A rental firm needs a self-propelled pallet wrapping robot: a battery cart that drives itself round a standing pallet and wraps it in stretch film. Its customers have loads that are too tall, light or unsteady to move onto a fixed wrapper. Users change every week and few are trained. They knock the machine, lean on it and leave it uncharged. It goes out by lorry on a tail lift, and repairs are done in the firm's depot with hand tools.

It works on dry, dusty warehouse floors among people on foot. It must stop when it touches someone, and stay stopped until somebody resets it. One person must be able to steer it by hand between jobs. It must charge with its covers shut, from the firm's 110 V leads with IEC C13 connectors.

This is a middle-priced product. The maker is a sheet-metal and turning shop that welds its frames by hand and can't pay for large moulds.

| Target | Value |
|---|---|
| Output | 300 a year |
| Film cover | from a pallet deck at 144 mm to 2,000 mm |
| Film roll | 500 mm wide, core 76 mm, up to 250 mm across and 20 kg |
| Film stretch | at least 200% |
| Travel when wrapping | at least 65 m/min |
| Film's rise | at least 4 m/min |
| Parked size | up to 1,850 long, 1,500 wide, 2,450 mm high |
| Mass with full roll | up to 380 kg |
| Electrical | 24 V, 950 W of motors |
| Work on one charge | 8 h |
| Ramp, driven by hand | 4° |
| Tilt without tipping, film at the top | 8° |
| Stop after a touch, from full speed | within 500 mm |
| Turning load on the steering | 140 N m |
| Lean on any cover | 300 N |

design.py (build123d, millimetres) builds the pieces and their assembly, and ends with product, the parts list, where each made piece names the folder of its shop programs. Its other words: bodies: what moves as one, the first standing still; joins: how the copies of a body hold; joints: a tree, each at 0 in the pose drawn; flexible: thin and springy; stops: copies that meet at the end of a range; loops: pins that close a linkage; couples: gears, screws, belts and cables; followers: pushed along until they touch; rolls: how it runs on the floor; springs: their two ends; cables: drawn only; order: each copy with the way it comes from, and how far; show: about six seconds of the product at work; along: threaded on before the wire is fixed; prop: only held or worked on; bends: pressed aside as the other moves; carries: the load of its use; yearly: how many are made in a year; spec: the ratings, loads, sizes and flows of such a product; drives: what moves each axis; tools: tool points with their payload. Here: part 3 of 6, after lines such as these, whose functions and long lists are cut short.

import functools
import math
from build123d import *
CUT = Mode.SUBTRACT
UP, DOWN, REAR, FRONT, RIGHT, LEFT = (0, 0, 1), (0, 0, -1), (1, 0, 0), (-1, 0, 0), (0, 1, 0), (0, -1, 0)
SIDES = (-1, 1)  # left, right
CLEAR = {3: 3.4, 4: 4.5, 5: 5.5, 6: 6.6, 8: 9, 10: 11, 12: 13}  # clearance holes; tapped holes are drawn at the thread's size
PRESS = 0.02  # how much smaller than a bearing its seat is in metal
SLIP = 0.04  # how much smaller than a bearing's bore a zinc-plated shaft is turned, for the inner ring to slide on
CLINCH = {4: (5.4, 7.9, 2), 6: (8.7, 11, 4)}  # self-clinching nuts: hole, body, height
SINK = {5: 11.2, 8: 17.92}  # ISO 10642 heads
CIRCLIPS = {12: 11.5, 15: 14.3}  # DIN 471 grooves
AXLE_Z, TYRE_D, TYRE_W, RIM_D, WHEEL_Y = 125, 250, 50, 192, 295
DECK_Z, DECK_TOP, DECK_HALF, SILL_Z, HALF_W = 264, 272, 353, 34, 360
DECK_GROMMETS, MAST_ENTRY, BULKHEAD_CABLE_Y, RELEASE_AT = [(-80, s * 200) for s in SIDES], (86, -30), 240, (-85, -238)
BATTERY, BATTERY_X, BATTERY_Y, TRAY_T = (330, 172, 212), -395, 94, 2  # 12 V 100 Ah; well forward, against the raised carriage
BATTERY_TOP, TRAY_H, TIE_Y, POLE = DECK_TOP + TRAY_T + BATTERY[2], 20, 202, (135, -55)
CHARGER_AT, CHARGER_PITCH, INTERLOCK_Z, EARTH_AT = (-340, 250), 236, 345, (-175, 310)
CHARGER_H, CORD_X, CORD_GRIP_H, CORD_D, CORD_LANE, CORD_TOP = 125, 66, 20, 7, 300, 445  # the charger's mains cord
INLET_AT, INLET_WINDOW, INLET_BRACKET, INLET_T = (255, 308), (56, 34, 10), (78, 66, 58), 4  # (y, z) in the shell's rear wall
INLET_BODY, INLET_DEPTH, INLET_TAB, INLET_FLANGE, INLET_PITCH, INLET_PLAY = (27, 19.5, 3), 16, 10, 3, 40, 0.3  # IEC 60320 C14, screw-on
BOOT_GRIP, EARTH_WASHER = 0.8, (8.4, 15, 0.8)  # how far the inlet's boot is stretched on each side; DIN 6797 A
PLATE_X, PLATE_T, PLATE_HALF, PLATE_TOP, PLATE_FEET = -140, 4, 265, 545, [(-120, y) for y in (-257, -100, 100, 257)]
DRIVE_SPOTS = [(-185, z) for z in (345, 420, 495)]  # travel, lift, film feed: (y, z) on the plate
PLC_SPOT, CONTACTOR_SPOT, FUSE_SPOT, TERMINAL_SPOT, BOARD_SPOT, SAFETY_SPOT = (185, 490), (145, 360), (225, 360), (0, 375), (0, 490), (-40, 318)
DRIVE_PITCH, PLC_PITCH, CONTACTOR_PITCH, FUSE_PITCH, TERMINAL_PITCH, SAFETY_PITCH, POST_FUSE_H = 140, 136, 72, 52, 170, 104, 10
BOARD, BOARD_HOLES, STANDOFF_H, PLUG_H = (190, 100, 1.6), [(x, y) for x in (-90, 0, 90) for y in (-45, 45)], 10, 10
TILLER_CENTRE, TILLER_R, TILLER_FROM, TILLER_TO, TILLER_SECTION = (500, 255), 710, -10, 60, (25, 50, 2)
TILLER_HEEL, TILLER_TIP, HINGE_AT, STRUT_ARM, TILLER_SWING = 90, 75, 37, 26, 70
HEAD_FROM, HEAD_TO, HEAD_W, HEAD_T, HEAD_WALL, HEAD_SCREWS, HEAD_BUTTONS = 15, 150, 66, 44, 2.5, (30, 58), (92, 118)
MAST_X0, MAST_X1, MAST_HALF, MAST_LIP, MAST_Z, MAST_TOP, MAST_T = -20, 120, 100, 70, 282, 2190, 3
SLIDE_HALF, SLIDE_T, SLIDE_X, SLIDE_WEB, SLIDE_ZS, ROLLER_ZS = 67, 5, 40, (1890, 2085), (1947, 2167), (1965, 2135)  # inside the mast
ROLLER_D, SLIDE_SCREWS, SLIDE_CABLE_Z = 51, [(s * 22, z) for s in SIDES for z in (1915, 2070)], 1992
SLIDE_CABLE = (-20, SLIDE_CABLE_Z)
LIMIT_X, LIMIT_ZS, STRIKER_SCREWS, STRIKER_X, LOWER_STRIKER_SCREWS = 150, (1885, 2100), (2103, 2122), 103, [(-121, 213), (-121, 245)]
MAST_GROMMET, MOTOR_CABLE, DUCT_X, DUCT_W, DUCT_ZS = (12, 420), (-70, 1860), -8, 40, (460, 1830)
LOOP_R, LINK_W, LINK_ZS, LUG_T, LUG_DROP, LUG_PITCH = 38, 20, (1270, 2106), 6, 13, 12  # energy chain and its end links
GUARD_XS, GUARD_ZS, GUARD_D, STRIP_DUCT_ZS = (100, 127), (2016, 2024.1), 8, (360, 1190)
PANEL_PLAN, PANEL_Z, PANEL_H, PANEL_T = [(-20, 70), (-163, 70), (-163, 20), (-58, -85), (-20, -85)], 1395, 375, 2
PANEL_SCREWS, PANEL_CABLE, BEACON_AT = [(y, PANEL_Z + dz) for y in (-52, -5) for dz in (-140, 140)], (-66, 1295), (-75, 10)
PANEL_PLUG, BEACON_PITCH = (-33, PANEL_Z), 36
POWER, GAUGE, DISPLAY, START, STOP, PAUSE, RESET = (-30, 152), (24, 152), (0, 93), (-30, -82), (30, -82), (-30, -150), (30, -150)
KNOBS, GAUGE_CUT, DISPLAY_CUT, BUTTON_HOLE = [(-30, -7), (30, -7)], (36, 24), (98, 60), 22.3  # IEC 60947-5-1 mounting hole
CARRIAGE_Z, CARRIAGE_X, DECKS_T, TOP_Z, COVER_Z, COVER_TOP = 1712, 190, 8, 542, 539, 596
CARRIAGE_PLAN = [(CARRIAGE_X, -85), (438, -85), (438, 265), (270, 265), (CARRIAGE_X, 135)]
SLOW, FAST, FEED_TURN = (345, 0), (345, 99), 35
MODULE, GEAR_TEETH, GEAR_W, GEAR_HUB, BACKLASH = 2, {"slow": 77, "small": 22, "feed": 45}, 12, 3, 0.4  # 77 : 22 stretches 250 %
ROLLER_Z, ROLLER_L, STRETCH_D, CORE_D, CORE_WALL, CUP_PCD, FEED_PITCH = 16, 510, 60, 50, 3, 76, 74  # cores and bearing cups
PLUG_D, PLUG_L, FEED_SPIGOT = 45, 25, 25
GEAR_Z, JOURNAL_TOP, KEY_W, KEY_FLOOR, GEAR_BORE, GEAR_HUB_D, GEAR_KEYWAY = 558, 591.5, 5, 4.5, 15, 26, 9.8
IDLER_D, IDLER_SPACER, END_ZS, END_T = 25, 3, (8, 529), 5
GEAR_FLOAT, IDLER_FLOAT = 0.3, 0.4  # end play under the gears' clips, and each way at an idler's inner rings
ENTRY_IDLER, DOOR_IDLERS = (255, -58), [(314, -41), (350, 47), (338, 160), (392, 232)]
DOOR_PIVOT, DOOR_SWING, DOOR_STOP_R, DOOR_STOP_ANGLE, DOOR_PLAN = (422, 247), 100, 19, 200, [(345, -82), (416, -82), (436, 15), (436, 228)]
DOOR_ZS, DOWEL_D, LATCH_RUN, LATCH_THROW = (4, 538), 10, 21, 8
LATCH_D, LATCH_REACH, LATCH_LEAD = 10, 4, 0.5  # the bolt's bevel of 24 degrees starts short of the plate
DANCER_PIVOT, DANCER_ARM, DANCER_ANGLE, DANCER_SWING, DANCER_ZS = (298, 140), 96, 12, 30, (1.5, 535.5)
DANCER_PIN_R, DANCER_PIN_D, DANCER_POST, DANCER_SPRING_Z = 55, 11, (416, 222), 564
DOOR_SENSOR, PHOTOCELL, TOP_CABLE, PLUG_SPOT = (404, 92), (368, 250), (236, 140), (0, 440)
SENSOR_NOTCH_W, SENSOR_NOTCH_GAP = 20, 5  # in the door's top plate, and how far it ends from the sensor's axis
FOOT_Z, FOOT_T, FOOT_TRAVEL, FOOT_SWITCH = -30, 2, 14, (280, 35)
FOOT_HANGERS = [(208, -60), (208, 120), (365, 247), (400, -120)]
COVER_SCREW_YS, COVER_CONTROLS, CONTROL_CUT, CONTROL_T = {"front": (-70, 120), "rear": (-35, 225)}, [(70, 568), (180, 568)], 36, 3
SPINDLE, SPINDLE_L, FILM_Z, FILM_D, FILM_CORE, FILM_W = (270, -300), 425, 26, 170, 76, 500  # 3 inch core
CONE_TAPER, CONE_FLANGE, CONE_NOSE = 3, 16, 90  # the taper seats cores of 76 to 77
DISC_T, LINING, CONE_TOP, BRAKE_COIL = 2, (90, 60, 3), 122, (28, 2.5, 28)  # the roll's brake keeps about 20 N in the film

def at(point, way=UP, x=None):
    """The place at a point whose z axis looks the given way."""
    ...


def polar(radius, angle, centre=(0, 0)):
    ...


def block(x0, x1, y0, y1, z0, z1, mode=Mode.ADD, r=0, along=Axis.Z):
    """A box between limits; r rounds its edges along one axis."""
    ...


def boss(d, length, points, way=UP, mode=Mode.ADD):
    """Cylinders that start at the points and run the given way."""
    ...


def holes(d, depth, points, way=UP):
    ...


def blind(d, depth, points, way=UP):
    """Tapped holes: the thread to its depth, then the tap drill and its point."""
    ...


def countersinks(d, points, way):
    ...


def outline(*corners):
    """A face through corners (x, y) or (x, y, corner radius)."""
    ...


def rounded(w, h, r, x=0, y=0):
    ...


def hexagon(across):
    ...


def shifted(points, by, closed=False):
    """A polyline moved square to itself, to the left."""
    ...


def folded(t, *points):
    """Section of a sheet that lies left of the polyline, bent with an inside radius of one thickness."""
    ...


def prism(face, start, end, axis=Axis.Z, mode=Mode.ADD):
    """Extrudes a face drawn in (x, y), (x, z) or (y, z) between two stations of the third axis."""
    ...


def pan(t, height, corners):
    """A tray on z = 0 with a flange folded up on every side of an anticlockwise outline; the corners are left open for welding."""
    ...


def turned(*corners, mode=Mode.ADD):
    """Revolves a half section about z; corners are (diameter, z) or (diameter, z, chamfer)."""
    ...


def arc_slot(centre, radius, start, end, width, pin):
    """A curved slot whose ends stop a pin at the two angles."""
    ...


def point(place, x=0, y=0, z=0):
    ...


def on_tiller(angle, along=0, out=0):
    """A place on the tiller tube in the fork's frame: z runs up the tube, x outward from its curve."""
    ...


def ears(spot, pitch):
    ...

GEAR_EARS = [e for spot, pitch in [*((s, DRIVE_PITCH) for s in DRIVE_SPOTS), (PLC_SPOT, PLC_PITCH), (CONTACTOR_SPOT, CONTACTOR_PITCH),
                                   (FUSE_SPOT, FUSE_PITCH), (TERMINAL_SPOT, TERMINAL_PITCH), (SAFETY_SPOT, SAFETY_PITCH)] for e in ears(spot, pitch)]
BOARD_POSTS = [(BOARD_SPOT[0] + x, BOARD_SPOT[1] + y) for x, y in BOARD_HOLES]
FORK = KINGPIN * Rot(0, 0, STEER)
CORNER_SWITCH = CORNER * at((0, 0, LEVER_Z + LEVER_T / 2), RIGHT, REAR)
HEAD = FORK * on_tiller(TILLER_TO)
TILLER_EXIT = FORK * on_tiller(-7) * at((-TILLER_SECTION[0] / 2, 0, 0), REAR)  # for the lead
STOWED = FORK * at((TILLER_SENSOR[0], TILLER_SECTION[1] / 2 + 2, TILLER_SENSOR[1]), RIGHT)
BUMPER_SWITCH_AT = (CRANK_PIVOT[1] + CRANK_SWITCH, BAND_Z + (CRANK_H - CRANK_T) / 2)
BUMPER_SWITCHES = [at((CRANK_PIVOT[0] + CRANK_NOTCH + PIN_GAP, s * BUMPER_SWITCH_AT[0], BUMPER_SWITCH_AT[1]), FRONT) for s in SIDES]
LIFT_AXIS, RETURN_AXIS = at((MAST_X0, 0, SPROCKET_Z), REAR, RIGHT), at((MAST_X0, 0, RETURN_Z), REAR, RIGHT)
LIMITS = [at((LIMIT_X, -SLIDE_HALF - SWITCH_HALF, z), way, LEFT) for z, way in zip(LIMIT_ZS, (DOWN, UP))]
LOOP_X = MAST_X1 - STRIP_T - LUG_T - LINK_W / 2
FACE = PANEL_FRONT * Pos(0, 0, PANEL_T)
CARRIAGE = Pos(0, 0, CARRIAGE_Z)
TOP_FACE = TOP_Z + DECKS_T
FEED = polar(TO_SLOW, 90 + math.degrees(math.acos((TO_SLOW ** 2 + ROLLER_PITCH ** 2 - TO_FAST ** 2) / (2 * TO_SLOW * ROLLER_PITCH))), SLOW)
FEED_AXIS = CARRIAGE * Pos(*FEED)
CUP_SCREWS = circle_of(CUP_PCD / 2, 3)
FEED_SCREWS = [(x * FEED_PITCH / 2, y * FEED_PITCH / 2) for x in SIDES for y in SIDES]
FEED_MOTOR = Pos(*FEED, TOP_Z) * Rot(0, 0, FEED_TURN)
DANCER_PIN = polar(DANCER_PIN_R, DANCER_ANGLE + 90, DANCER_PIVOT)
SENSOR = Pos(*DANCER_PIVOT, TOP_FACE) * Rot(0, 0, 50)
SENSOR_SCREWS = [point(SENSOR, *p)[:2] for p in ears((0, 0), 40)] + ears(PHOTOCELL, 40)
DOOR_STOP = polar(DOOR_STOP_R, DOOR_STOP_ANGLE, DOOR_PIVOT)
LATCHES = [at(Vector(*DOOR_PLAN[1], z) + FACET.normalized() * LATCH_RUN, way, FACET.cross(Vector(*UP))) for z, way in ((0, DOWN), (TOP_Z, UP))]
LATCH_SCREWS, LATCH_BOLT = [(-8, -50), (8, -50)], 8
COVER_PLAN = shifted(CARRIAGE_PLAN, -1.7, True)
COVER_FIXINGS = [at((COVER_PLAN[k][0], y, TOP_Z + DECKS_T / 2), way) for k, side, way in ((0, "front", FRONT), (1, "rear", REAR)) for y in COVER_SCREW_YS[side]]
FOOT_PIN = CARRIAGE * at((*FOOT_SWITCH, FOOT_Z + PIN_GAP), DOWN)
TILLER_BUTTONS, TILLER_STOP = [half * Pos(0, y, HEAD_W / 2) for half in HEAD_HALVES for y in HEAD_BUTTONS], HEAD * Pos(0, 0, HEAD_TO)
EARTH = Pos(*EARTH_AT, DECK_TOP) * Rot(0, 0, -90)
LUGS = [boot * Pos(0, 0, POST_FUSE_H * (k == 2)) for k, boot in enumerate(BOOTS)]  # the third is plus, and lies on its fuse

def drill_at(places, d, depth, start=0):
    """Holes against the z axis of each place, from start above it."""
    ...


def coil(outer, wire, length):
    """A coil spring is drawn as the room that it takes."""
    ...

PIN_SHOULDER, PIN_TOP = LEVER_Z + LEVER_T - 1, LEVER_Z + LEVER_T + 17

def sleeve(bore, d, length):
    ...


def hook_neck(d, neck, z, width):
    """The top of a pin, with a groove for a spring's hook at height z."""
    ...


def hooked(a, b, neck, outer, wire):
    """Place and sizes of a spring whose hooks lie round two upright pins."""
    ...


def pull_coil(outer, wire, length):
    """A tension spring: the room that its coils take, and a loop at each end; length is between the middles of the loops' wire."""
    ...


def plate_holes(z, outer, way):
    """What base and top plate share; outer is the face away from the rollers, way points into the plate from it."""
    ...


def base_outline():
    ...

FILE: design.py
def make_carriage_base():
    under = lambda points: [(*p, -DECKS_T) for p in points]
    with BuildPart() as part:
        prism(base_outline(), -DECKS_T, 0)
        plate_holes(-DECKS_T, -DECKS_T, UP)
        holes(CLEAR[10], DECKS_T, under([SPINDLE]))
        holes(DOWEL_D - 0.03, DECKS_T, under([DOOR_STOP]))
        holes(CLEAR[8], DECKS_T, under(FOOT_HANGERS))
        holes(12, DECKS_T, under([FOOT_SWITCH]))  # M12 x 1
    return part.part


def make_foot_plate():
    """Hangs loose under the whole base, below every screw head; lifted anywhere, it opens the stop circuit."""
    with BuildPart() as part:
        prism(base_outline(), FOOT_Z - FOOT_T, FOOT_Z)
        holes(6.2, FOOT_T, [(*p, FOOT_Z) for p in FOOT_HANGERS], DOWN)
    return part.part


def make_carriage_top():
    through = lambda points: [(*p, TOP_Z) for p in points]
    with BuildPart() as part:
        prism(outline(*[(*p, 6) for p in CARRIAGE_PLAN]), TOP_Z, TOP_FACE)
        plate_holes(TOP_Z, TOP_FACE, DOWN)
        holes(FEED_SPIGOT, DECKS_T, through([FEED]))
        holes(17, DECKS_T, through([TOP_CABLE]))
        holes(CLEAR[6], DECKS_T, [point(FEED_MOTOR, *p) for p in FEED_SCREWS])
        holes(8, DECKS_T, through([DOOR_SENSOR]))  # M8 x 1
        holes(6, DECKS_T, through([DANCER_POST]))
        holes(4, DECKS_T, through(SENSOR_SCREWS))
        prism(arc_slot(DANCER_PIVOT, DANCER_PIN_R, DANCER_ANGLE + 90, DANCER_ANGLE + 90 + DANCER_SWING, DANCER_PIN_D + 0.8, DANCER_PIN_D), TOP_Z, TOP_FACE, mode=CUT)
        for fixing in COVER_FIXINGS:
            blind(4, 8, [point(fixing, z=-1.7)], Vector(point(fixing, z=-1)) - fixing.position)
    return part.part


def make_carriage_wall():
    front_left, _, _, right, front_right = CARRIAGE_PLAN
    front = lambda points: [(CARRIAGE_X, y, z - CARRIAGE_Z) for y, z in points]
    with BuildPart() as part:
        prism(folded(3, (right[0] + 25, right[1]), right, front_right, front_left, (CARRIAGE_X + 36, front_left[1])), 0, TOP_Z)
        holes(CLEAR[8], 3, front(SLIDE_SCREWS), REAR)
        holes(32, 3, front([SLIDE_CABLE]), REAR)
        holes(CLEAR[4], 3, [(CARRIAGE_X, *p) for p in ears(PLUG_SPOT, 64)], REAR)
    return part.part


def make_control_plate():
    """Keeps button and knob on the carriage when the gear cover comes off."""
    x, (left, _), (right, _) = CARRIAGE_PLAN[1][0], *COVER_CONTROLS
    with BuildPart() as part:
        prism(outline((left - 25, TOP_FACE), (right + 25, TOP_FACE), (right + 25, COVER_TOP - 6, 6), (left - 25, COVER_TOP - 6, 6)), x - CONTROL_T, x, Axis.X)
        for control, d in zip(COVER_CONTROLS, (BUTTON_HOLE, 10.3)):
            holes(d, CONTROL_T, [(x, *control)], FRONT)
    return part.part


def make_gear_cover():
    """Built open side up, as it leaves the brake; its rear wall is cut round the controls and the door's bolt."""
    upright, rear, bolt = at((0, 0, COVER_TOP), DOWN, REAR).inverse(), COVER_PLAN[1][0], point(LATCHES[1], LATCH_BOLT)[1]
    with BuildPart() as part:
        pan(1.5, COVER_TOP - COVER_Z, [(x, -y) for x, y in COVER_PLAN][::-1])
        drill_at([upright * p for p in COVER_FIXINGS], CLEAR[4], 1.5)
        for y, z in COVER_CONTROLS:
            prism(rounded(CONTROL_CUT, 100, CONTROL_CUT / 2 - 0.01, -y, COVER_TOP - z - CONTROL_CUT / 2 + 50), rear - 2, rear, Axis.X, CUT)
        prism(rounded(LATCH_D + 8, 20, 2, -bolt, COVER_TOP - TOP_Z - 1 + 10), rear - 2, rear, Axis.X, CUT)
        drill_at([upright * at((PHOTOCELL[0], COVER_PLAN[2][1], TOP_FACE + 22), RIGHT)], 16, 1.5)
    return part.part


def make_bearing_cup():
    """Seat for a 6202 bearing; the roller passes through the hole that it closes."""
    with BuildPart() as part:
        turned((29, -5, 0.5), (88, -5, 0.5), (88, 0, 0.3), (62, 0), (62, 11, 1), (35 - PRESS, 11, 0.5), (35 - PRESS, 0), (29, 0))
        holes(CLEAR[5], 5, [(*p, -5) for p in CUP_SCREWS])
    return part.part


def tube(d, wall, length):
    with BuildPart() as part:
        boss(d, length, [(0, 0, 0)])
        holes(d - 2 * wall, length, [(0, 0, 0)])
    return part.part


def make_roller_core():
    """Both ends are bored true for the journals, which are pressed in."""
    bore = CORE_D - 2 * CORE_WALL
    with BuildPart() as part:
        turned((PLUG_D, 0, 0.3), (CORE_D, 0, 0.3), (CORE_D, ROLLER_L, 0.3), (PLUG_D, ROLLER_L, 0.3), (PLUG_D, ROLLER_L - PLUG_L - 1), (bore, ROLLER_L - PLUG_L - 1),
               (bore, PLUG_L + 1), (PLUG_D, PLUG_L + 1))
    return part.part


def make_roller_sleeve():
    """Floated onto the core on air and wet adhesive."""
    return tube(STRETCH_D, (STRETCH_D - CORE_D) / 2, ROLLER_L)


PLUG_TIGHT = PLUG_D + 0.05


def make_lower_journal():
    """Its shoulder stays 1 clear of the bearing, so only the upper one locates the roller; its flange leads the sleeve on."""
    z = ROLLER_Z
    with BuildPart() as part:
        turned((0, -DECKS_T), (15, -DECKS_T, 0.7), (15, 4), (20, 4), (20, z - 4), (CORE_D, z - 4, 2.5), (CORE_D, z), (PLUG_TIGHT, z), (PLUG_TIGHT, z + PLUG_L, 1), (0, z + PLUG_L))
    return part.part


GEAR_TOP = GEAR_Z + 2 * (GEAR_W + GEAR_HUB)
CLIP_Z, KEYWAY = GEAR_TOP + GEAR_FLOAT, (GEAR_Z + 2.5, GEAR_TOP - 2.5)


def clipped_end():
    """A 15 shaft end with its groove for a DIN 6799 clip."""
    return [(15, CLIP_Z), (12, CLIP_Z), (12, CLIP_Z + 1.35), (15, CLIP_Z + 1.35), (15, JOURNAL_TOP, 0.5), (0, JOURNAL_TOP)]


def make_upper_journal():
    z = ROLLER_Z + ROLLER_L
    with BuildPart() as part:
        turned((0, z - PLUG_L), (PLUG_TIGHT, z - PLUG_L, 1), (PLUG_TIGHT, z), (CORE_D, z), (CORE_D, z + 4, 0.5), (20, z + 4), (20, TOP_Z - 3), (15, TOP_Z - 3), *clipped_end())
        prism(rounded(KEY_W, KEYWAY[1] - KEYWAY[0], 2.499, 0, sum(KEYWAY) / 2), KEY_FLOOR, 9, Axis.X, CUT)  # DIN 6885 keyway
    return part.part


def make_gear_spacer():
    return sleeve(15.1, 20, GEAR_Z - TOP_FACE)


def make_top_spacer():
    """Stands in for a gear on each roller's journal."""
    return sleeve(15.1, 20, GEAR_W + GEAR_HUB)

def spur_gear(teeth):
    """Involute spur gear with a short hub and a DIN 6885 keyway; a tooth and the keyway lie on x."""
    pitch = MODULE * teeth / 2
    base, root, tip = pitch * math.cos(math.radians(20)), pitch - 1.25 * MODULE, pitch + MODULE
    involute = lambda r: math.degrees(math.sqrt((r / base) ** 2 - 1) - math.acos(base / r))
    half = lambda r: math.degrees((math.pi * MODULE - BACKLASH) / 4 / pitch) + involute(pitch) - involute(max(r, base))
    with BuildPart() as part:
        with BuildSketch(Plane.XY.offset(GEAR_HUB)):
            with BuildLine():
                for a in (360 * k / teeth for k in range(teeth)):
                    rise, fall = ([polar(r, a + s * half(r)) for r in (root, pitch, tip)] for s in SIDES)
                    ThreePointArc(*rise)
                    Line(rise[2], fall[2])
                    ThreePointArc(*fall)
                    Line(fall[0], polar(root, a + 360 / teeth - half(root)))
            make_face()
        extrude(amount=GEAR_W)
        boss(GEAR_HUB_D, GEAR_HUB, [(0, 0, 0)])
        holes(GEAR_BORE, 20, [(0, 0, 0)])
        block(0, GEAR_KEYWAY, -KEY_W / 2, KEY_W / 2, 0, 20, CUT)
    return part.part


def make_slow_gear():
    return spur_gear(GEAR_TEETH["slow"])


def make_small_gear():
    return spur_gear(GEAR_TEETH["small"])


def make_feed_gear():
    return spur_gear(GEAR_TEETH["feed"])


def make_feed_gearmotor():
    """90 frame gearhead and motor, hanging from z = 0."""
    with BuildPart() as part:
        block(-45, 45, -45, 45, -65, 0, r=6)
        turned((0, -235), (82, -235, 4), (82, -200), (80, -200), (80, -65), (0, -65))
        boss(22, 5, [(39, 0, -215)], REAR)  # brush cap
        boss(14, 8, [(0, 0, -235)], DOWN)  # cable gland
        turned((0, 0), (FEED_SPIGOT - 0.05, 0), (FEED_SPIGOT - 0.05, 4, 0.5), (0, 4))  # the spigot sets the gears' centres
        holes(20.1, 54, [(0, 0, 4)], DOWN)
        blind(6, 14, [(*p, 0) for p in FEED_SCREWS], DOWN)
    return part.part


def make_feed_shaft():
    with BuildPart() as part:
        turned((0, TOP_Z - 49.9), (20, TOP_Z - 49.9), (20, GEAR_Z), (15, GEAR_Z), *clipped_end())
        prism(rounded(KEY_W, KEYWAY[1] - KEYWAY[0], 2.499, 0, sum(KEYWAY) / 2), KEY_FLOOR, 9, Axis.X, CUT)
    return part.part


def make_idler_tube():
    """Bored for a 608 bearing at each end."""
    seat = 22 - PRESS
    with BuildPart() as part:
        turned((seat, 0, 0.3), (IDLER_D, 0, 0.3), (IDLER_D, ROLLER_L, 0.3), (seat, ROLLER_L, 0.3), (seat, ROLLER_L - 7), (19, ROLLER_L - 7), (19, 7), (seat, 7))
    return part.part


def tapped_bar(d, length, first, second, depth):
    with BuildPart() as part:
        boss(d, length, [(0, 0, 0)])
        blind(first, depth, [(0, 0, 0)])
        blind(second, depth, [(0, 0, length)], DOWN)
    return part.part


SHAFT_L, POST_L = ROLLER_L + 2 * IDLER_SPACER, TOP_Z - 2.5


def make_idler_shaft():
    """The inner rings of two 608 bearings float between its shoulders and the spacers, so the end screws don't load the balls."""
    d, seat = 8 - SLIP, IDLER_SPACER + 7 + IDLER_FLOAT
    with BuildPart() as part:
        turned((0, 0), (d, 0, 0.3), (d, seat), (12, seat), (12, SHAFT_L - seat), (d, SHAFT_L - seat), (d, SHAFT_L, 0.3), (0, SHAFT_L))
        blind(5, 14, [(0, 0, 0)])
        blind(5, 14, [(0, 0, SHAFT_L)], DOWN)
    return part.part


def make_idler_spacer():
    return tube(12, 1.95, IDLER_SPACER - IDLER_FLOAT)


def make_entry_spacer():
    return sleeve(5.3, 12, ROLLER_Z - IDLER_SPACER)


def make_pivot_post():
    return tapped_bar(16, POST_L, 8, 8, 16)


def flanged_bush(length):
    with BuildPart() as part:
        turned((10.06, -1), (18, -1), (18, 0), (12.05, 0), (12.05, length - 1, 0.4), (10.06, length - 1))
    return part.part


def dancer_link(outer, way, tail=()):
    """Lies outside the door's end plate; outer is the face that the screw is sunk in."""
    with BuildPart() as part:
        prism(outline((-14, -14, 13), (DANCER_ARM + 10, -10, 9), (DANCER_ARM + 10, 10, 9), *(tail or [(-14, 14, 13)])), 0, END_T)
        holes(16.2, END_T, [(0, 0, 0)])
        holes(CLEAR[5], END_T, [(DANCER_ARM, 0, 0)])
        countersinks(5, [(DANCER_ARM, 0, outer)], way)
        if tail:
            holes(8.3, END_T, [(0, DANCER_PIN_R, 0)])
    return part.part


def make_dancer_foot():
    return dancer_link(0, UP)


def make_dancer_arm():
    """A bell crank: its short leg carries the spring's pin."""
    return dancer_link(END_T, DOWN, [(13, 13, 8), (11, DANCER_PIN_R + 11, 10), (-11, DANCER_PIN_R + 11, 10)])


def make_dancer_spacer():
    return sleeve(5.3, 12, END_ZS[0] - DANCER_ZS[0])


def make_dancer_pin(drilled=True):
    with BuildPart() as part:
        turned((0, -17), (8, -17, 0.8), (8, 0), (DANCER_PIN_D, 0), *hook_neck(DANCER_PIN_D, 8, DANCER_SPRING_Z - DANCER_ZS[1] - END_T, 4))
        if drilled:  # for a tommy bar
            holes(3, 12, [(0, -6, 14)], RIGHT)
    return part.part


def make_dancer_anchor(drilled=True):
    with BuildPart() as part:
        turned((0, -DECKS_T - 1), (6, -DECKS_T - 1, 0.6), (6, -2), (4.4, -2), (4.4, 0), (12, 0), *hook_neck(12, 8, DANCER_SPRING_Z - TOP_FACE, 4))
        if drilled:  # for a tommy bar
            holes(3, 12, [(0, -6, 5)], RIGHT)
    return part.part


DANCER_HOOKS = point(CARRIAGE, *DANCER_PIN, DANCER_SPRING_Z), point(CARRIAGE, *DANCER_POST, DANCER_SPRING_Z)
DANCER_SPRING, DANCER_COIL = hooked(*DANCER_HOOKS, 8, 24, 3)


def make_dancer_spring():
    return pull_coil(*DANCER_COIL)


def door_end(outer, way, sensed=False):
    """Fingers carry the idlers between the rollers; the notch clears the dancer, and the slot round the pivot ends the door's swing."""
    edge = shifted(DOOR_PLAN, 2)
    x, y = DOOR_PIVOT
    with BuildPart() as part:
        prism(outline((338, edge[0][1], 4), (*edge[1], 2.5), (*edge[2], 2.5), (edge[3][0], y + 30, 8), (x - 30, y + 30, 26), (x - 30, y - 3, 2),
                      (380, y - 5, 8), (380, 222, 8), (404, 208, 8), (404, 144, 6), (334, 176, 9), (323, 157, 8), (338, 134),
                      (338, -31), (308, -29, 9), (300, -46, 9)), 0, END_T)
        holes(72, END_T, [(*SLOW, 0), (*FAST, 0)])
        if sensed:
            block(FAST[0], DOOR_SENSOR[0] - SENSOR_NOTCH_GAP, *(DOOR_SENSOR[1] + s * SENSOR_NOTCH_W / 2 for s in SIDES), 0, END_T, CUT, r=3)
        holes(16.2, END_T, [(x, y, 0)])
        prism(arc_slot(DOOR_PIVOT, DOOR_STOP_R, DOOR_STOP_ANGLE - DOOR_SWING, DOOR_STOP_ANGLE, DOWEL_D + 0.8, DOWEL_D), 0, END_T, mode=CUT)
        holes(CLEAR[5], END_T, [(*p, 0) for p in DOOR_IDLERS])
        countersinks(5, [(*p, outer) for p in DOOR_IDLERS], way)
    return part.part


def make_door_bottom():
    return door_end(0, UP)


def make_door_top():
    """Covers the door's sensor only when shut: a notch passes under it as soon as the door opens."""
    return door_end(END_T, DOWN, sensed=True)


def make_door_skin():
    with BuildPart() as part:
        prism(folded(2, *DOOR_PLAN), *DOOR_ZS)
        drill_at([latch * at((0, *p), REAR) for latch in LATCHES for p in LATCH_SCREWS], CLINCH[4][0], 2)
    return part.part


def make_latch_case():
    """Spring bolt; z = 0 is the plate that it shoots into, x = 0 the door."""
    with BuildPart() as part:
        block(0, 16, -12, 12, -42, -5, r=3)
        block(0, 4, -13, 13, -57, -40, r=3, along=Axis.X)
        holes(LATCH_D + 0.1, 35, [(LATCH_BOLT, 0, -5)], DOWN)
        block(LATCH_BOLT, 17, -3.1, 3.1, -26 - LATCH_THROW, -20, CUT)
        holes(CLEAR[4], 4, [(0, *p) for p in LATCH_SCREWS], REAR)
    return part.part


def make_latch_bolt():
    """The plate's edge rides up its bevel as the door is pushed shut."""
    x0, x1 = LATCH_BOLT - LATCH_D / 2, LATCH_BOLT + LATCH_D / 2
    with BuildPart() as part:
        boss(LATCH_D, 30 + LATCH_REACH, [(LATCH_BOLT, 0, -30)])
        prism(outline((x0, -LATCH_LEAD), (x1, LATCH_REACH), (x1, 10), (x0, 10)), -LATCH_D, LATCH_D, Axis.Y, CUT)
        block(LATCH_BOLT, 18, -3, 3, -26, -20)
        block(16.5, 28, -8, 8, -27, -19, r=3)
    return part.part


def make_film_spindle():
    """Its bolt clamps the brake disc to the base."""
    with BuildPart() as part:
        turned((0, DISC_T), (20, DISC_T, 0.5), (20, SPINDLE_L, 0.5), (0, SPINDLE_L))
        blind(10, 20, [(0, 0, DISC_T)])
        blind(6, 20, [(0, 0, SPINDLE_L)], DOWN)
    return part.part


def make_brake_disc():
    return washer(CLEAR[10], 100, DISC_T)


def make_brake_lining():
    d, bore, t = LINING
    return washer(bore, d, t)


def make_brake_spring():
    return coil(*BRAKE_COIL)


def make_set_collar():
    """DIN 705 A; slid down the spindle, it sets the brake harder."""
    with BuildPart() as part:
        turned((20.05, 0, 0.3), (32, 0, 0.5), (32, 14, 0.5), (20.05, 14, 0.3))
        holes(6, 17, [(0, 0, 7)], LEFT)
    return part.part


def make_lower_cone():
    """The roll's core wedges on its taper and turns it; it stands on the brake lining, so that a heavier roll is braked harder."""
    z = DISC_T + LINING[2]
    taper = [(FILM_CORE - 2 * (h - FILM_Z) * math.tan(math.radians(CONE_TAPER)), h) for h in (CONE_FLANGE, CONE_NOSE)]
    with BuildPart() as part:
        turned((20.5, z, 0.5), (96, z, 1), (96, CONE_FLANGE, 3), *taper, (42, CONE_TOP), (20.5, CONE_TOP, 0.5))
    return part.part


def make_upper_cone():
    with BuildPart() as part:
        turned((20.3, -25, 0.5), (FILM_CORE - 1.5, -25, 1), (FILM_CORE - 1.5, -17), (42, 15.5), (8.5, 15.5), (8.5, 0), (20.3, 0))
    return part.part


def make_film_roll():
    return tube(FILM_D, (FILM_D - FILM_CORE) / 2, FILM_W)


def unit(w, h, d, pitch, hole=4, r=3):
    """The case of a bought device on z = 0, with a fixing ear on each side."""
    block(-w / 2, w / 2, -h / 2, h / 2, 0, d, r=r)
    prism(rounded(pitch + 2.5 * hole, min(h, 3.5 * hole), 2), 0, 3)
    holes(CLEAR[hole], 3, [(*p, 0) for p in ears((0, 0), pitch)])


def make_angle_sensor():
    """Reads the magnet on the dancer's pivot screw."""
    with BuildPart() as part:
        unit(28, 28, 24, 40, r=10)
        holes(19, 13, [(0, 0, 0)])
    return part.part


def make_photocell():
    with BuildPart() as part:
        unit(28, 20, 34, 40)
        boss(13, 4, [(0, 10, 22)], RIGHT)
    return part.part


def make_door_sensor():
    with BuildPart() as part:
        turned((0, 0), (8, 0, 0.5), (8, 32), (6, 34), (0, 34))
    return part.part


def make_plug_block():
    """One 4-pole and one 15-pole keyed socket."""
    with BuildPart() as part:
        unit(52, 60, 16, 64)
        for y, w in ((14, 44), (-14, 24)):
            block(-w / 2, w / 2, y - 7, y + 7, 16, 28, r=2)
            block(2 - w / 2, w / 2 - 2, y - 5, y + 5, 20, 28, CUT)
    return part.part


# ---------------------------------------------------------------- batteries and control gear

def make_battery_tray():
    x, y = BATTERY[0] / 2 + 5, BATTERY_Y + BATTERY[1] / 2 + 5
    with BuildPart() as part:
        pan(TRAY_T, TRAY_H, [(-x, -y), (x, -y), (x, y), (-x, y)])
    return part.part


def make_battery():
    l, w, h = BATTERY
    with BuildPart() as part:
        block(3 - l / 2, l / 2 - 3, 2 - w / 2, w / 2 - 2, 0, h - 25, r=8)
        block(-l / 2, l / 2, -w / 2, w / 2, h - 25, h, r=8)
        for s in SIDES:
            boss(20, 8, [(s * POLE[0], POLE[1], h)])
            block(s * 60, s * 140, -15, 45, h - 10, h, CUT, r=10)  # grip wells
        blind(8, 14, [(s * POLE[0], POLE[1], h + 8) for s in SIDES], DOWN)
    return part.part


def make_cable_lug():
    with BuildPart() as part:
        prism(rounded(18, 28, 8, 0, -4), 0, 2)
        boss(11, 18, [(0, -15, 5.5)], LEFT)
        holes(8.4, 2, [(0, 0, 0)])
    return part.part


def make_post_fuse():
    with BuildPart() as part:
        prism(rounded(19, 19, 8), 0, POST_FUSE_H)
        holes(8.4, POST_FUSE_H, [(0, 0, 0)])
    return part.part


def make_terminal_boot():
    """Grips the pole and covers bolt and lug; z = 0 is the pole's top."""
    with BuildPart() as part:
        prism(outline((-12, -36), (12, -36), (12, 12, 11.9), (-12, 12, 11.9)), -8, 24)
        fillet(part.faces().sort_by(Axis.Z)[-1].edges().filter_by(lambda e: e.center().Y > -30), 3)
        prism(outline((-9.9, -36), (9.9, -36), (9.9, 10, 9.8), (-9.9, 10, 9.8)), -8, 22, mode=CUT)
    return part.part


def make_battery_bar():
    with BuildPart() as part:
        prism(folded(3, (-28, 20), (-28, 0), (28, 0), (28, 20)), -TIE_Y - 18, TIE_Y + 18, Axis.Y)
        holes(CLEAR[8], 3, [(0, s * TIE_Y, 0) for s in SIDES])
    return part.part


def make_charger():
    with BuildPart() as part:
        unit(210, 54, CHARGER_H, CHARGER_PITCH, 5)
        for x in range(-90, 21, 10):  # vents
            block(x, x + 4, -20, 20, CHARGER_H - 3, CHARGER_H, CUT)
        boss(18, CORD_GRIP_H, [(CORD_X, 0, CHARGER_H)])  # grips the mains cord
    return part.part


def round_inlet(room=0):
    """The outline of the inlet's body, with so much room on each side."""
    w, h, r = INLET_BODY
    return rounded(w + 2 * room, h + 2 * room, r + room)


def make_inlet_bracket():
    """A channel on the deck: its rear leg holds the inlet behind the shell's window, its front leg the gland that grips the cord."""
    (length, width, height), z = INLET_BRACKET, INLET_AT[1] - DECK_TOP
    with BuildPart() as part:
        prism(folded(INLET_T, (-length, height), (-length, 0), (0, 0), (0, height)), -width / 2, width / 2, Axis.Y)
        fillet(part.edges().filter_by(Axis.X).group_by(Axis.Z)[-1], 4)
        prism(Pos(0, z) * round_inlet(INLET_PLAY), -INLET_T, 0, Axis.X, CUT)
        holes(3, INLET_T, [(0, *p) for p in ears((0, z), INLET_PITCH)], FRONT)
        holes(16, INLET_T, [(-length, 0, z)], REAR)  # M16 x 1.5
    return part.part


def make_mains_inlet():
    """Mouth and pins to IEC 60320 C14; the flange lies on z = 0."""
    floor = INLET_FLANGE - 17
    with BuildPart() as part:
        prism(rounded(INLET_PITCH + 10, 23, 6), 0, INLET_FLANGE)
        prism(round_inlet(), -INLET_DEPTH, 0)
        chamfer(part.faces().sort_by(Axis.Z)[0].edges(), 1)
        holes(CLEAR[3], INLET_FLANGE, [(*p, 0) for p in ears((0, 0), INLET_PITCH)])
        prism(outline((-12.2, -8.2, 2), (12.2, -8.2, 2), (12.2, 3), (7, 8.2), (-7, 8.2), (-12.2, 3)), floor, INLET_FLANGE, mode=CUT)
        for x, y, length in ((-7, -2, 12), (7, -2, 12), (0, 2, 15)):  # the earth pin makes first
            block(x - 1, x + 1, y - 2, y + 2, floor, floor + length)
            block(x - 0.4, x + 0.4, y - 2.4, y + 2.4, -INLET_DEPTH - INLET_TAB, -INLET_DEPTH)  # tab 4.8 x 0.8
    return part.part


def make_inlet_boot():
    """Stretched over the inlet's body; it covers the tabs and the cores as far as the cord's sheath."""
    end = -INLET_DEPTH - 2 * INLET_TAB
    with BuildPart() as part:
        prism(round_inlet(2 - BOOT_GRIP), end - 2, -INLET_T)
        boss(CORD_D + 3, 8, [(0, 0, end)], DOWN)
        prism(round_inlet(-BOOT_GRIP), end, -INLET_T, mode=CUT)
        holes(CORD_D, 8, [(0, 0, end)], DOWN)
    return part.part


def make_mains_gland():
    """M16 x 1.5, with its seal drawn shut on the cord."""
    with BuildPart() as part:
        turned((0, -8), (16, -8, 0.8), (16, 0), (15.2, 0), (15.2, 5.5), (21.2, 5.5), (21.2, 19), (15.2, 25), (0, 25))
        prism(hexagon(19), 0, 3.5)
        turned((0, -8), (10, -8), (10, 19), (CORD_D, 19), (CORD_D, 25), (0, 25), mode=CUT)
    return part.part


def make_gear_plate():
    face = lambda points: [(PLATE_X, *p) for p in points]
    with BuildPart() as part:
        prism(folded(PLATE_T, (PLATE_X - PLATE_T, PLATE_TOP), (PLATE_X - PLATE_T, DECK_TOP), (PLATE_X + 32, DECK_TOP)), -PLATE_HALF, PLATE_HALF, Axis.Y)
        holes(CLEAR[6], PLATE_T, [(*p, DECK_TOP) for p in PLATE_FEET])
        holes(4, PLATE_T, face(GEAR_EARS), FRONT)
        holes(3, PLATE_T, face(BOARD_POSTS), FRONT)
    return part.part


def make_dc_drive():
    with BuildPart() as part:
        unit(126, 64, 34, DRIVE_PITCH)
        for x in range(-56, 20, 9):  # heat sink
            block(x, x + 5, -32, 32, 18, 34, CUT)
        block(30, 58, -28, 28, 34, 42)  # terminals
    return part.part


def make_plc():
    with BuildPart() as part:
        unit(122, 90, 45, PLC_PITCH)
        block(-61, 61, -24, 24, 45, 62, r=3, along=Axis.X)
        for s in SIDES:
            block(-55, 55, s * 30, s * 42, 45, 53)
    return part.part


def make_contactor():
    with BuildPart() as part:
        unit(56, 62, 52, CONTACTOR_PITCH)
        boss(12, 10, [(0, s * 18, 52) for s in SIDES])
    return part.part


def make_fuse_holder():
    with BuildPart() as part:
        unit(36, 90, 30, FUSE_PITCH)
        boss(12, 10, [(0, s * 32, 30) for s in SIDES])
        block(-11, 11, -20, 20, 30, 38, r=2)
    return part.part


def make_terminal_block():
    with BuildPart() as part:
        unit(154, 44, 36, TERMINAL_PITCH)
        for x in range(-66, 67, 12):
            block(x - 4, x + 4, -22, 22, 30, 36, CUT)
    return part.part


def make_safety_relay():
    with BuildPart() as part:
        unit(90, 44, 56, SAFETY_PITCH)
        block(-22, 22, -22, 22, 56, 70, r=2, along=Axis.Y)
    return part.part


def make_relay_board():
    with BuildPart() as part:
        prism(rounded(*BOARD[:2], 3), 0, BOARD[2])
        holes(3.2, BOARD[2], [(*p, 0) for p in BOARD_HOLES])
    return part.part


def make_standoff():
    with BuildPart() as part:
        prism(hexagon(5.5), 0, STANDOFF_H)
        boss(3, 5, [(0, 0, 0)], DOWN)
        holes(3, 7, [(0, 0, STANDOFF_H)], DOWN)
    return part.part


# ---------------------------------------------------------------- standard parts

KEY_SIZE = {3: 2.5, 4: 3, 5: 4, 6: 5, 8: 6, 10: 8}
HEX = {3: (5.5, 2, 2.4), 4: (7, 2.8, 3.2), 5: (8, 3.5, 4.7), 6: (10, 4, 5.2), 8: (13, 5.3, 6.8), 10: (16, 6.4, 8.4), 12: (18, 7.5, 10.8), 20: (30, 12.5, 18)}  # across flats, head, nut
BEARINGS = {608: (8, 22, 7), 6201: (12, 32, 10), 6202: (15, 35, 11), 6204: (20, 47, 14), 6205: (25, 52, 15)}


def socket_screw(d, length, key, top, *head):
    with BuildPart() as part:
        turned((0, -length), (d, -length, 0.5), *head, (0, top))
        prism(hexagon(key), top - 0.4 * d, top, mode=CUT)
    return part.part


def cap_screw(d, length):
    head = {4: 7, 5: 8.5, 6: 10, 8: 13, 10: 16}[d]
    return socket_screw(d, length, KEY_SIZE[d], d, (d, 0), (head, 0), (head, d, d / 10))


def button_screw(d, length):
    head, top = {3: 5.7, 4: 7.6, 5: 9.5, 6: 10.5, 8: 14}[d], 0.55 * d
    return socket_screw(d, length, 0.62 * d, top, (d, 0), (head, 0), (head, 0.15 * top), (0.9 * head, 0.45 * top), (0.7 * head, 0.8 * top), (0.45 * head, top))


def countersunk_screw(d, length):
    return socket_screw(d, length, 0.6 * d, 0, (d, (d - SINK[d]) / 2), (SINK[d], 0))


def shoulder_screw(d, length):
    """ISO 7379; the origin is the shoulder that bears on the work."""
    thread, run, head, high = {8: (6, 11, 13, 5.5), 10: (8, 13, 16, 7)}[d]
    return socket_screw(thread, run, d / 2, length + high, (thread, 0), (d, 0), (d, length), (head, length), (head, length + high, 0.6))


def tapping_screw(d, length):
    return socket_screw(d, length, 2.5, 3.4, (d, 0), (8, 0), (8, 2), (5.2, 3.4))


def hex_bolt(d, length):
    with BuildPart() as part:
        prism(hexagon(HEX[d][0]), 0, HEX[d][1])
        turned((0, -length), (d, -length, 0.6), (d, 0), (0, 0))
    return part.part


def nut(d, height=None, lock=False):
    across, _, high = HEX[d]
    with BuildPart() as part:
        prism(hexagon(across), 0, height or high)
        if lock:
            boss(0.9 * across, {3: 1.6, 4: 1.8}.get(d, 0.3 * d), [(0, 0, high)])
        holes(d, 2 * d, [(0, 0, 0)])
    return part.part


def clinch_nut(d):
    shank, body, height = CLINCH[d]
    with BuildPart() as part:
        turned((d, -0.9), (shank, -0.9), (shank, 0), (body, 0), (body, height), (d, height))
    return part.part


def wing_nut():
    with BuildPart() as part:
        turned((0, 0), (16, 0), (12.8, 10.4), (0, 10.4))
        for s in SIDES:
            prism(outline(*[(s * x, z) for x, z in ((5, 3.7), (7.4, 3.7), (15.2, 9.6), (20, 18.4), (13.6, 20.8), (5, 9.6))]), -1.6, 1.6, Axis.Y)
        holes(8, 22, [(0, 0, 0)])
    return part.part


def washer(bore, d, t):
    return tube(d, (d - bore) / 2, t)


def pin(d, length):
    with BuildPart() as part:
        turned((0, 0), (d, 0, 0.6), (d, length, 0.6), (0, length))
    return part.part


def threaded_rod(d, length):
    with BuildPart() as part:
        turned((0, -length), (d, -length, 0.6), (d, 0), (0, 0))
    return part.part


def e_clip(groove):
    d, t = {12: (23, 1.3)}[groove]
    with BuildPart() as part:
        boss(d, t, [(0, 0, 0)])
        holes(groove, t, [(0, 0, 0)])
        block(0, d, -0.42 * groove, 0.42 * groove, 0, t, CUT)
    return part.part


def circlip(d):
    """DIN 471, with its two eyes."""
    r = CIRCLIPS[d] / 2
    with BuildPart() as part:
        boss(2 * r + 3.6, 1, [(0, 0, 0)])
        boss(3.6, 1, [(r + 1.6, s * 2.2, 0) for s in SIDES])
        holes(2 * r, 1, [(0, 0, 0)])
        holes(1.7, 1, [(r + 1.6, s * 2.2, 0) for s in SIDES])
        block(0, d, -0.6, 0.6, 0, 1, CUT)
    return part.part


def set_screw(d, length):
    return socket_screw(d, length, d / 2, 0, (d, 0, 0.5))


def key(w, length):
    """DIN 6885 form A, lying along z on x = 0."""
    with BuildPart() as part:
        prism(rounded(w, length, w / 2 - 0.01), 0, w, Axis.X)
    return part.part


def inner_ring(number):
    bore, d, width = BEARINGS[number]
    return sleeve(bore, bore + 0.32 * (d - bore), width)


def outer_ring(number):
    """With the balls and shields."""
    bore, d, width = BEARINGS[number]
    return sleeve(bore + 0.32 * (d - bore) + 0.6, d, width)


def copies(piece, places):
    return [place * piece for place in places]


# ---------------------------------------------------------------- cables

def cable(d, *route, finish="black rubber"):
    """route: the name of a body, then the corners that lie on it, some with their radius; a cable hangs free from one body to the next."""
    legs, through = [], []
    for item in route:
        legs.append((item, [])) if isinstance(item, str) else legs[-1][1].append(item)
    for body, given in legs:
        corners, radii = [Vector(c[:3]) for c in given], [(*c, 3.3 * d)[3] for c in given]
        ways = [(b - a).normalized() for a, b in zip(corners, corners[1:])]
        marks = [(corners[0], ways[0])]
        for corner, radius, before, after in zip(corners[1:], radii[1:], ways, ways[1:]):
            cut = radius * math.tan(math.radians(before.get_angle(after)) / 2)
            marks += [mark for mark in ((corner - before * cut, before), (corner + after * cut, after)) if (mark[0] - marks[-1][0]).length > 0.01]
        through += [[body, [round(v, 2) for v in p], [round(v, 3) for v in way]] for p, way in [*marks, (corners[-1], ways[-1])]]
    return {"d": d, "finish": finish, "through": through}


def tap_on(spot, y, z, height, lane):
    """A terminal of a device on the gear plate, and the corner in front of it."""
    return [(PLATE_X + x, spot[0] + y, spot[1] + z) for x in (height, lane)]


def way_of(k, lane=80, z=0):
    return tap_on(TERMINAL_SPOT, 12 * k - 78, z, 30 + 6 * (z == 0), lane)


def drive_tap(k, y, z, lane=80):
    return tap_on(DRIVE_SPOTS[k], 44 + y, z, 42, lane)


def plc_tap(y, side, lane=80):
    return tap_on(PLC_SPOT, y, side * 36, 53, lane)


BOARD_PLUGS = {"supply": (-80, -40), "contactor": (-65, -40), "brake": (-50, -40), "safety": (-25, -40), "left bumper": (16, -40), "right bumper": (38, -40),
               "drives": (70, -40), "panel": (-55, 40), "tiller": (21, 40), "PLC": (61, 40), "PLC supply": (-15, 40), "carriage": (60, -10), "sensors": (70, 15)}


def board_tap(name, lane=60):
    return tap_on(BOARD_SPOT, *BOARD_PLUGS[name], STANDOFF_H + BOARD[2] + PLUG_H, lane)


def into_mast(x):
    """Through the grommet in the mast's left side, to the corner from which a cable rises in the duct."""
    return [(x, -MAST_HALF - 45, MAST_GROMMET[1]), (x, PANEL_CABLE[0], MAST_GROMMET[1])]


def over_the_loop(r):
    """From the energy chain's fixed end, over its bend and down to its moving end."""
    fixed, bend = LINK_ZS[0] + LINK_W, LINK_ZS[1] + LINK_W + 2
    return [(LOOP_X, -r, fixed), (LOOP_X, -r, fixed + 10), "carriage", (LOOP_X, -r, bend - 20), (LOOP_X, -r, bend + r, r), (LOOP_X, r, bend + r, r)]


def to_carriage(k):
    """Under the deck, up the duct on the rear strip, through the energy chain and out by a guard tube in the slide's cheek."""
    s, cheek, (u, v), (p, q) = SIDES[k], SLIDE_HALF - SLIDE_T / 2, DECK_GROMMETS[1], MAST_ENTRY
    r, x, y, z = LOOP_R + 3 * s, LOOP_X + LUG_T, SLIDE_CABLE[0] + 6 * s, GUARD_ZS[k]
    return [(u + 6 * s, v - 3, 330), (u + 6 * s, v - 3, 235), (p + 3 * s, q, 235), (p + 3 * s, q, 305), (x, -r, 345), (x, -r, STRIP_DUCT_ZS[1] + 5),
            (LOOP_X, -r, LINK_ZS[0] - 35), *over_the_loop(r), (LOOP_X, r, LINK_ZS[1] - 34), (GUARD_XS[0] - 38, cheek, z), (GUARD_XS[1] + 16, cheek, z),
            (160, y, SLIDE_CABLE_Z), (248, y, SLIDE_CABLE_Z), (248, 6 * s, PLUG_Z - 14), (CARRIAGE_X + 23, 6 * s, PLUG_Z - 14)]


def from_top(k, *corners):
    """From a device under the gear cover, down through the top plate to the plug block."""
    x, y = polar(3, 72 * k, TOP_CABLE)
    z = PLUG_Z + 5 * k - 2
    return cable(3, "carriage", *[point(CARRIAGE, *c) for c in (*corners, (x, y, COVER_TOP - 14))], (x, y, z), (204, 100, z), (204, 26, z))


def from_panel(spot, depth):
    end = (MAST_X0 - PANEL_T - 16, PANEL_PLUG[0] + (spot[0] > 0) * 14, PANEL_Z + math.copysign(26, spot[1]))
    corner = point(FACE, *spot, -depth - 14)
    return cable(3, "frame", point(FACE, *spot, -depth), corner, (end[0] - 22, *end[1:]), end)


def round_the_plate(z, lane):
    """From the nose, between battery and charger, round the gear plate's right edge."""
    return [(-575, 214, z), (-215, 214, z), (-170, PLATE_HALF + 8, z), (PLATE_X + lane, PLATE_HALF + 8, z)]


PLUG_Z, OVER_PLATE = CARRIAGE_Z + PLUG_SPOT[1], PLATE_TOP + 35
LUG_ENDS = [[point(lug, 0, -reach, 5.5) for reach in (33, 72)] for lug in LUGS]
TILLER_WAY = [(-650, 50, 420), (-625, 170, 400)]
CABLES = [
    # batteries, fuse, contactor and charger
    cable(9, "frame", LUG_ENDS[0][0], LUG_ENDS[3][0]),
    cable(9, "frame", *LUG_ENDS[2], (*LUG_ENDS[2][1][:2], OVER_PLATE), (PLATE_X + 88, FUSE_SPOT[0], OVER_PLATE), *tap_on(FUSE_SPOT, 0, 32, 40, 88)[::-1], finish="red rubber"),
    cable(9, "frame", *LUG_ENDS[1], (*LUG_ENDS[1][1][:2], OVER_PLATE), (PLATE_X + 80, -66, OVER_PLATE), *way_of(1)[::-1]),
    cable(9, "frame", *tap_on(FUSE_SPOT, 0, -32, 40, 100), *tap_on(CONTACTOR_SPOT, 0, -18, 62, 100)[::-1], finish="red rubber"),
    cable(9, "frame", *tap_on(CONTACTOR_SPOT, 0, 18, 62, 100), *way_of(12, 100)[::-1], finish="red rubber"),
    cable(4, "frame", *tap_on(FUSE_SPOT, 0, -32, 40, 72), (PLATE_X + 72, 90, 305), *way_of(11, 72)[::-1], finish="red rubber"),
    cable(7, "frame", (CHARGER_AT[0] + 105, CHARGER_AT[1], 370), (-170, CHARGER_AT[1], 370), (-170, CHARGER_AT[1], OVER_PLATE - 15), (PLATE_X + 80, 110, OVER_PLATE - 15),
          *way_of(10)[::-1]),
    cable(5, "frame", point(EARTH, 0, -33, 5.5), point(EARTH, 0, -70, 5.5), point(EARTH, 0, -70, 58), point(EARTH, EARTH_AT[1] - CHARGER_AT[1] - 27, -70, 58), finish="#9ac020 plastic"),
    # supplies and control leads on the gear plate
    *[cable(11 - 1.5 * k, "frame", *way_of(2 + k, 84 + 6 * k), *drive_tap(k, 7, 18, 84 + 6 * k)[::-1]) for k in range(3)],
    *[cable(5, "frame", *plc_tap(-50 + 10 * k, 1, 92 + 6 * k), *drive_tap(k, -7, 18, 92 + 6 * k)[::-1], finish="grey plastic") for k in range(3)],
    *[cable(4, "frame", *board_tap("drives", 104 + 5 * k), *drive_tap(k, -7, 6, 104 + 5 * k)[::-1], finish="grey plastic") for k in range(3)],
    cable(6, "frame", *board_tap("safety", 78), *tap_on(SAFETY_SPOT, 33, 0, 56, 78)[::-1], finish="grey plastic"),
    cable(5, "frame", *board_tap("sensors", 76), *plc_tap(20, -1, 76)[::-1], finish="grey plastic"),
    cable(5, "frame", *board_tap("PLC supply", 80), *plc_tap(-50, -1)[::-1]),
    cable(5, "frame", *way_of(5, 60), *board_tap("supply")[::-1]),

    cable(6, "frame", *board_tap("PLC", 80), *plc_tap(-15, 1)[::-1], finish="grey plastic"),
    cable(4, "frame", *board_tap("contactor", 72), *tap_on(CONTACTOR_SPOT, -18, 0, 52, 72)[::-1]),
    # under the deck: travel motor, brake and bumper switches
    cable(11, "frame", *drive_tap(0, 0, 0, 90), (-60, -180, 325), (-85, -196, 296), (-85, -196, 245), (-115, -130, 245), (-115, -130, AXLE_Z + 82)),
    cable(5, "frame", *board_tap("brake", 67), (-73, -198, 385), (-73, -198, 232), (-115, -229, 232), (-115, -229, AXLE_Z + 65)),
    *[cable(5, "frame", point(switch, z=-76), point(switch, z=-101), *[(x, s * BULKHEAD_CABLE_Y, BUMPER_SWITCH_AT[1]) for x in (point(switch, z=-101)[0], -360)],
            (-360, s * BULKHEAD_CABLE_Y, 212), (-80, s * 208, 212), (-80, s * 208, 425 + s * 5), (PLATE_X + 68, s * 100, 425 + s * 5), *board_tap(name, 68)[::-1])
      for s, switch, name in zip(SIDES, BUMPER_SWITCHES, ("left bumper", "right bumper"))],
    # corner switch; the tiller's lead runs down its tube and, with the tiller sensor's, up the hollow kingpin
    cable(5, "frame", point(CORNER_SWITCH, z=-73), point(CORNER_SWITCH, z=-130), *round_the_plate(300, 80), *plc_tap(50, -1)[::-1]),
    cable(6, "tiller", point(HEAD, 0, 0, HEAD_TO - 20), *[point(FORK * on_tiller(a)) for a in range(TILLER_TO, TILLER_FROM + 5, -10)], point(TILLER_EXIT, z=19),
          point(TILLER_EXIT, z=-14), "fork", point(FORK, -60, 0, 135), point(FORK, -60, 0, 185), point(FORK, -1.6, 0, 185), point(FORK, -1.6, 0, PIN_TOP + 10),
          "frame", *TILLER_WAY, *round_the_plate(310, 95), (PLATE_X + 95, PLATE_HALF + 8, 555), (PLATE_X + 95, 60, 555), *board_tap("tiller", 95)[::-1]),
    *[cable(3, "tiller", point(button, z=-20), point(button, z=-31), point(HEAD, 0, 0, TILLER_TIP - 10)) for button in TILLER_BUTTONS],
    cable(3, "fork", point(STOWED, z=34), point(STOWED, z=50), *[point(FORK, *p) for p in ((-150, 42, 160), (52, 42, 160), (52, 0, 185), (3.2, 0, 185), (3.2, 0, PIN_TOP + 10))],
          "frame", *[(x, y, z + 6) for x, y, z in TILLER_WAY], *round_the_plate(318, 70), *plc_tap(38, -1, 70)[::-1]),
    # lift motor and panel
    cable(8, "frame", *drive_tap(1, 0, -14, 85), *into_mast(7), (7, -84, 700), (7, -84, 1500), (12, *MOTOR_CABLE), (-45, *MOTOR_CABLE),
          (-83, -28, MOTOR_CABLE[1]), point(LIFT_AXIS, -28, -238, -63)),
    cable(9, "frame", *board_tap("panel", 85), (PLATE_X + 85, -150, 520), *into_mast(17), (17, *PANEL_CABLE), (-56, *PANEL_CABLE), (-40, PANEL_PLUG[0], PANEL_Z - 50),
          (-32, PANEL_PLUG[0], PANEL_Z - 30), finish="grey plastic"),
    *[from_panel(spot, depth) for spot, depth in [(POWER, 26), (START, 26), (PAUSE, 26), (RESET, 26), (STOP, 25), (GAUGE, 30), (DISPLAY, 28), *((k, 15) for k in KNOBS)]],
    cable(3, "frame", (*BEACON_AT, PANEL_Z + PANEL_H / 2 - 6), (*BEACON_AT, PANEL_Z + 150), (-32, PANEL_PLUG[0], PANEL_Z + 70), (-32, PANEL_PLUG[0], PANEL_Z + 30)),
    # carriage: a standing energy chain, drawn round, simplified; in it the feed motor's cable and the signals'
    cable(LINK_W, "frame", *over_the_loop(LOOP_R), (LOOP_X, LOOP_R, LINK_ZS[1] + LINK_W), finish="black plastic"),
    cable(5.5, "frame", *drive_tap(2, 0, -14, 105), (PLATE_X + 105, 150, 440), *to_carriage(1)),
    cable(5.5, "frame", *board_tap("carriage", 98), (PLATE_X + 98, 170, 420), *to_carriage(0), finish="grey plastic"),
    cable(7, "carriage", point(FEED_AXIS, z=TOP_Z - 243), point(FEED_AXIS, z=TOP_Z - 275), (245, 15, CARRIAGE_Z + TOP_Z - 275),
          (245, 15, PLUG_Z + 14), (CARRIAGE_X + 23, 15, PLUG_Z + 14)),
    *[cable(4, "carriage", point(switch, z=-73), (*point(switch)[:2], SLIDE_CABLE_Z + s * 1), (LIMIT_X, -20, SLIDE_CABLE_Z + s * 7), (232, -20, SLIDE_CABLE_Z + s * 7),
            (232, s * 5 - 12, PLUG_Z + 14), (CARRIAGE_X + 23, s * 5 - 12, PLUG_Z + 14)) for s, switch in zip(SIDES, LIMITS)],
    cable(4, "carriage", point(FOOT_PIN, z=-76), point(FOOT_PIN, z=-110), (208, -60, CARRIAGE_Z + 160), (208, -60, PLUG_Z - 14), (208, -12, PLUG_Z - 14)),
    from_top(0, point(SENSOR, 0, 14, 19), point(SENSOR, 0, 34, 28)),
    from_top(1, (PHOTOCELL[0], PHOTOCELL[1] - 10, TOP_FACE + 27), (PHOTOCELL[0], 195, TOP_FACE + 32)),
    from_top(2, (*DOOR_SENSOR, END_ZS[1] + END_T + 36), (*DOOR_SENSOR, COVER_TOP - 7), (DOOR_SENSOR[0], 140, COVER_TOP - 7), (380, 165, COVER_TOP - 7)),
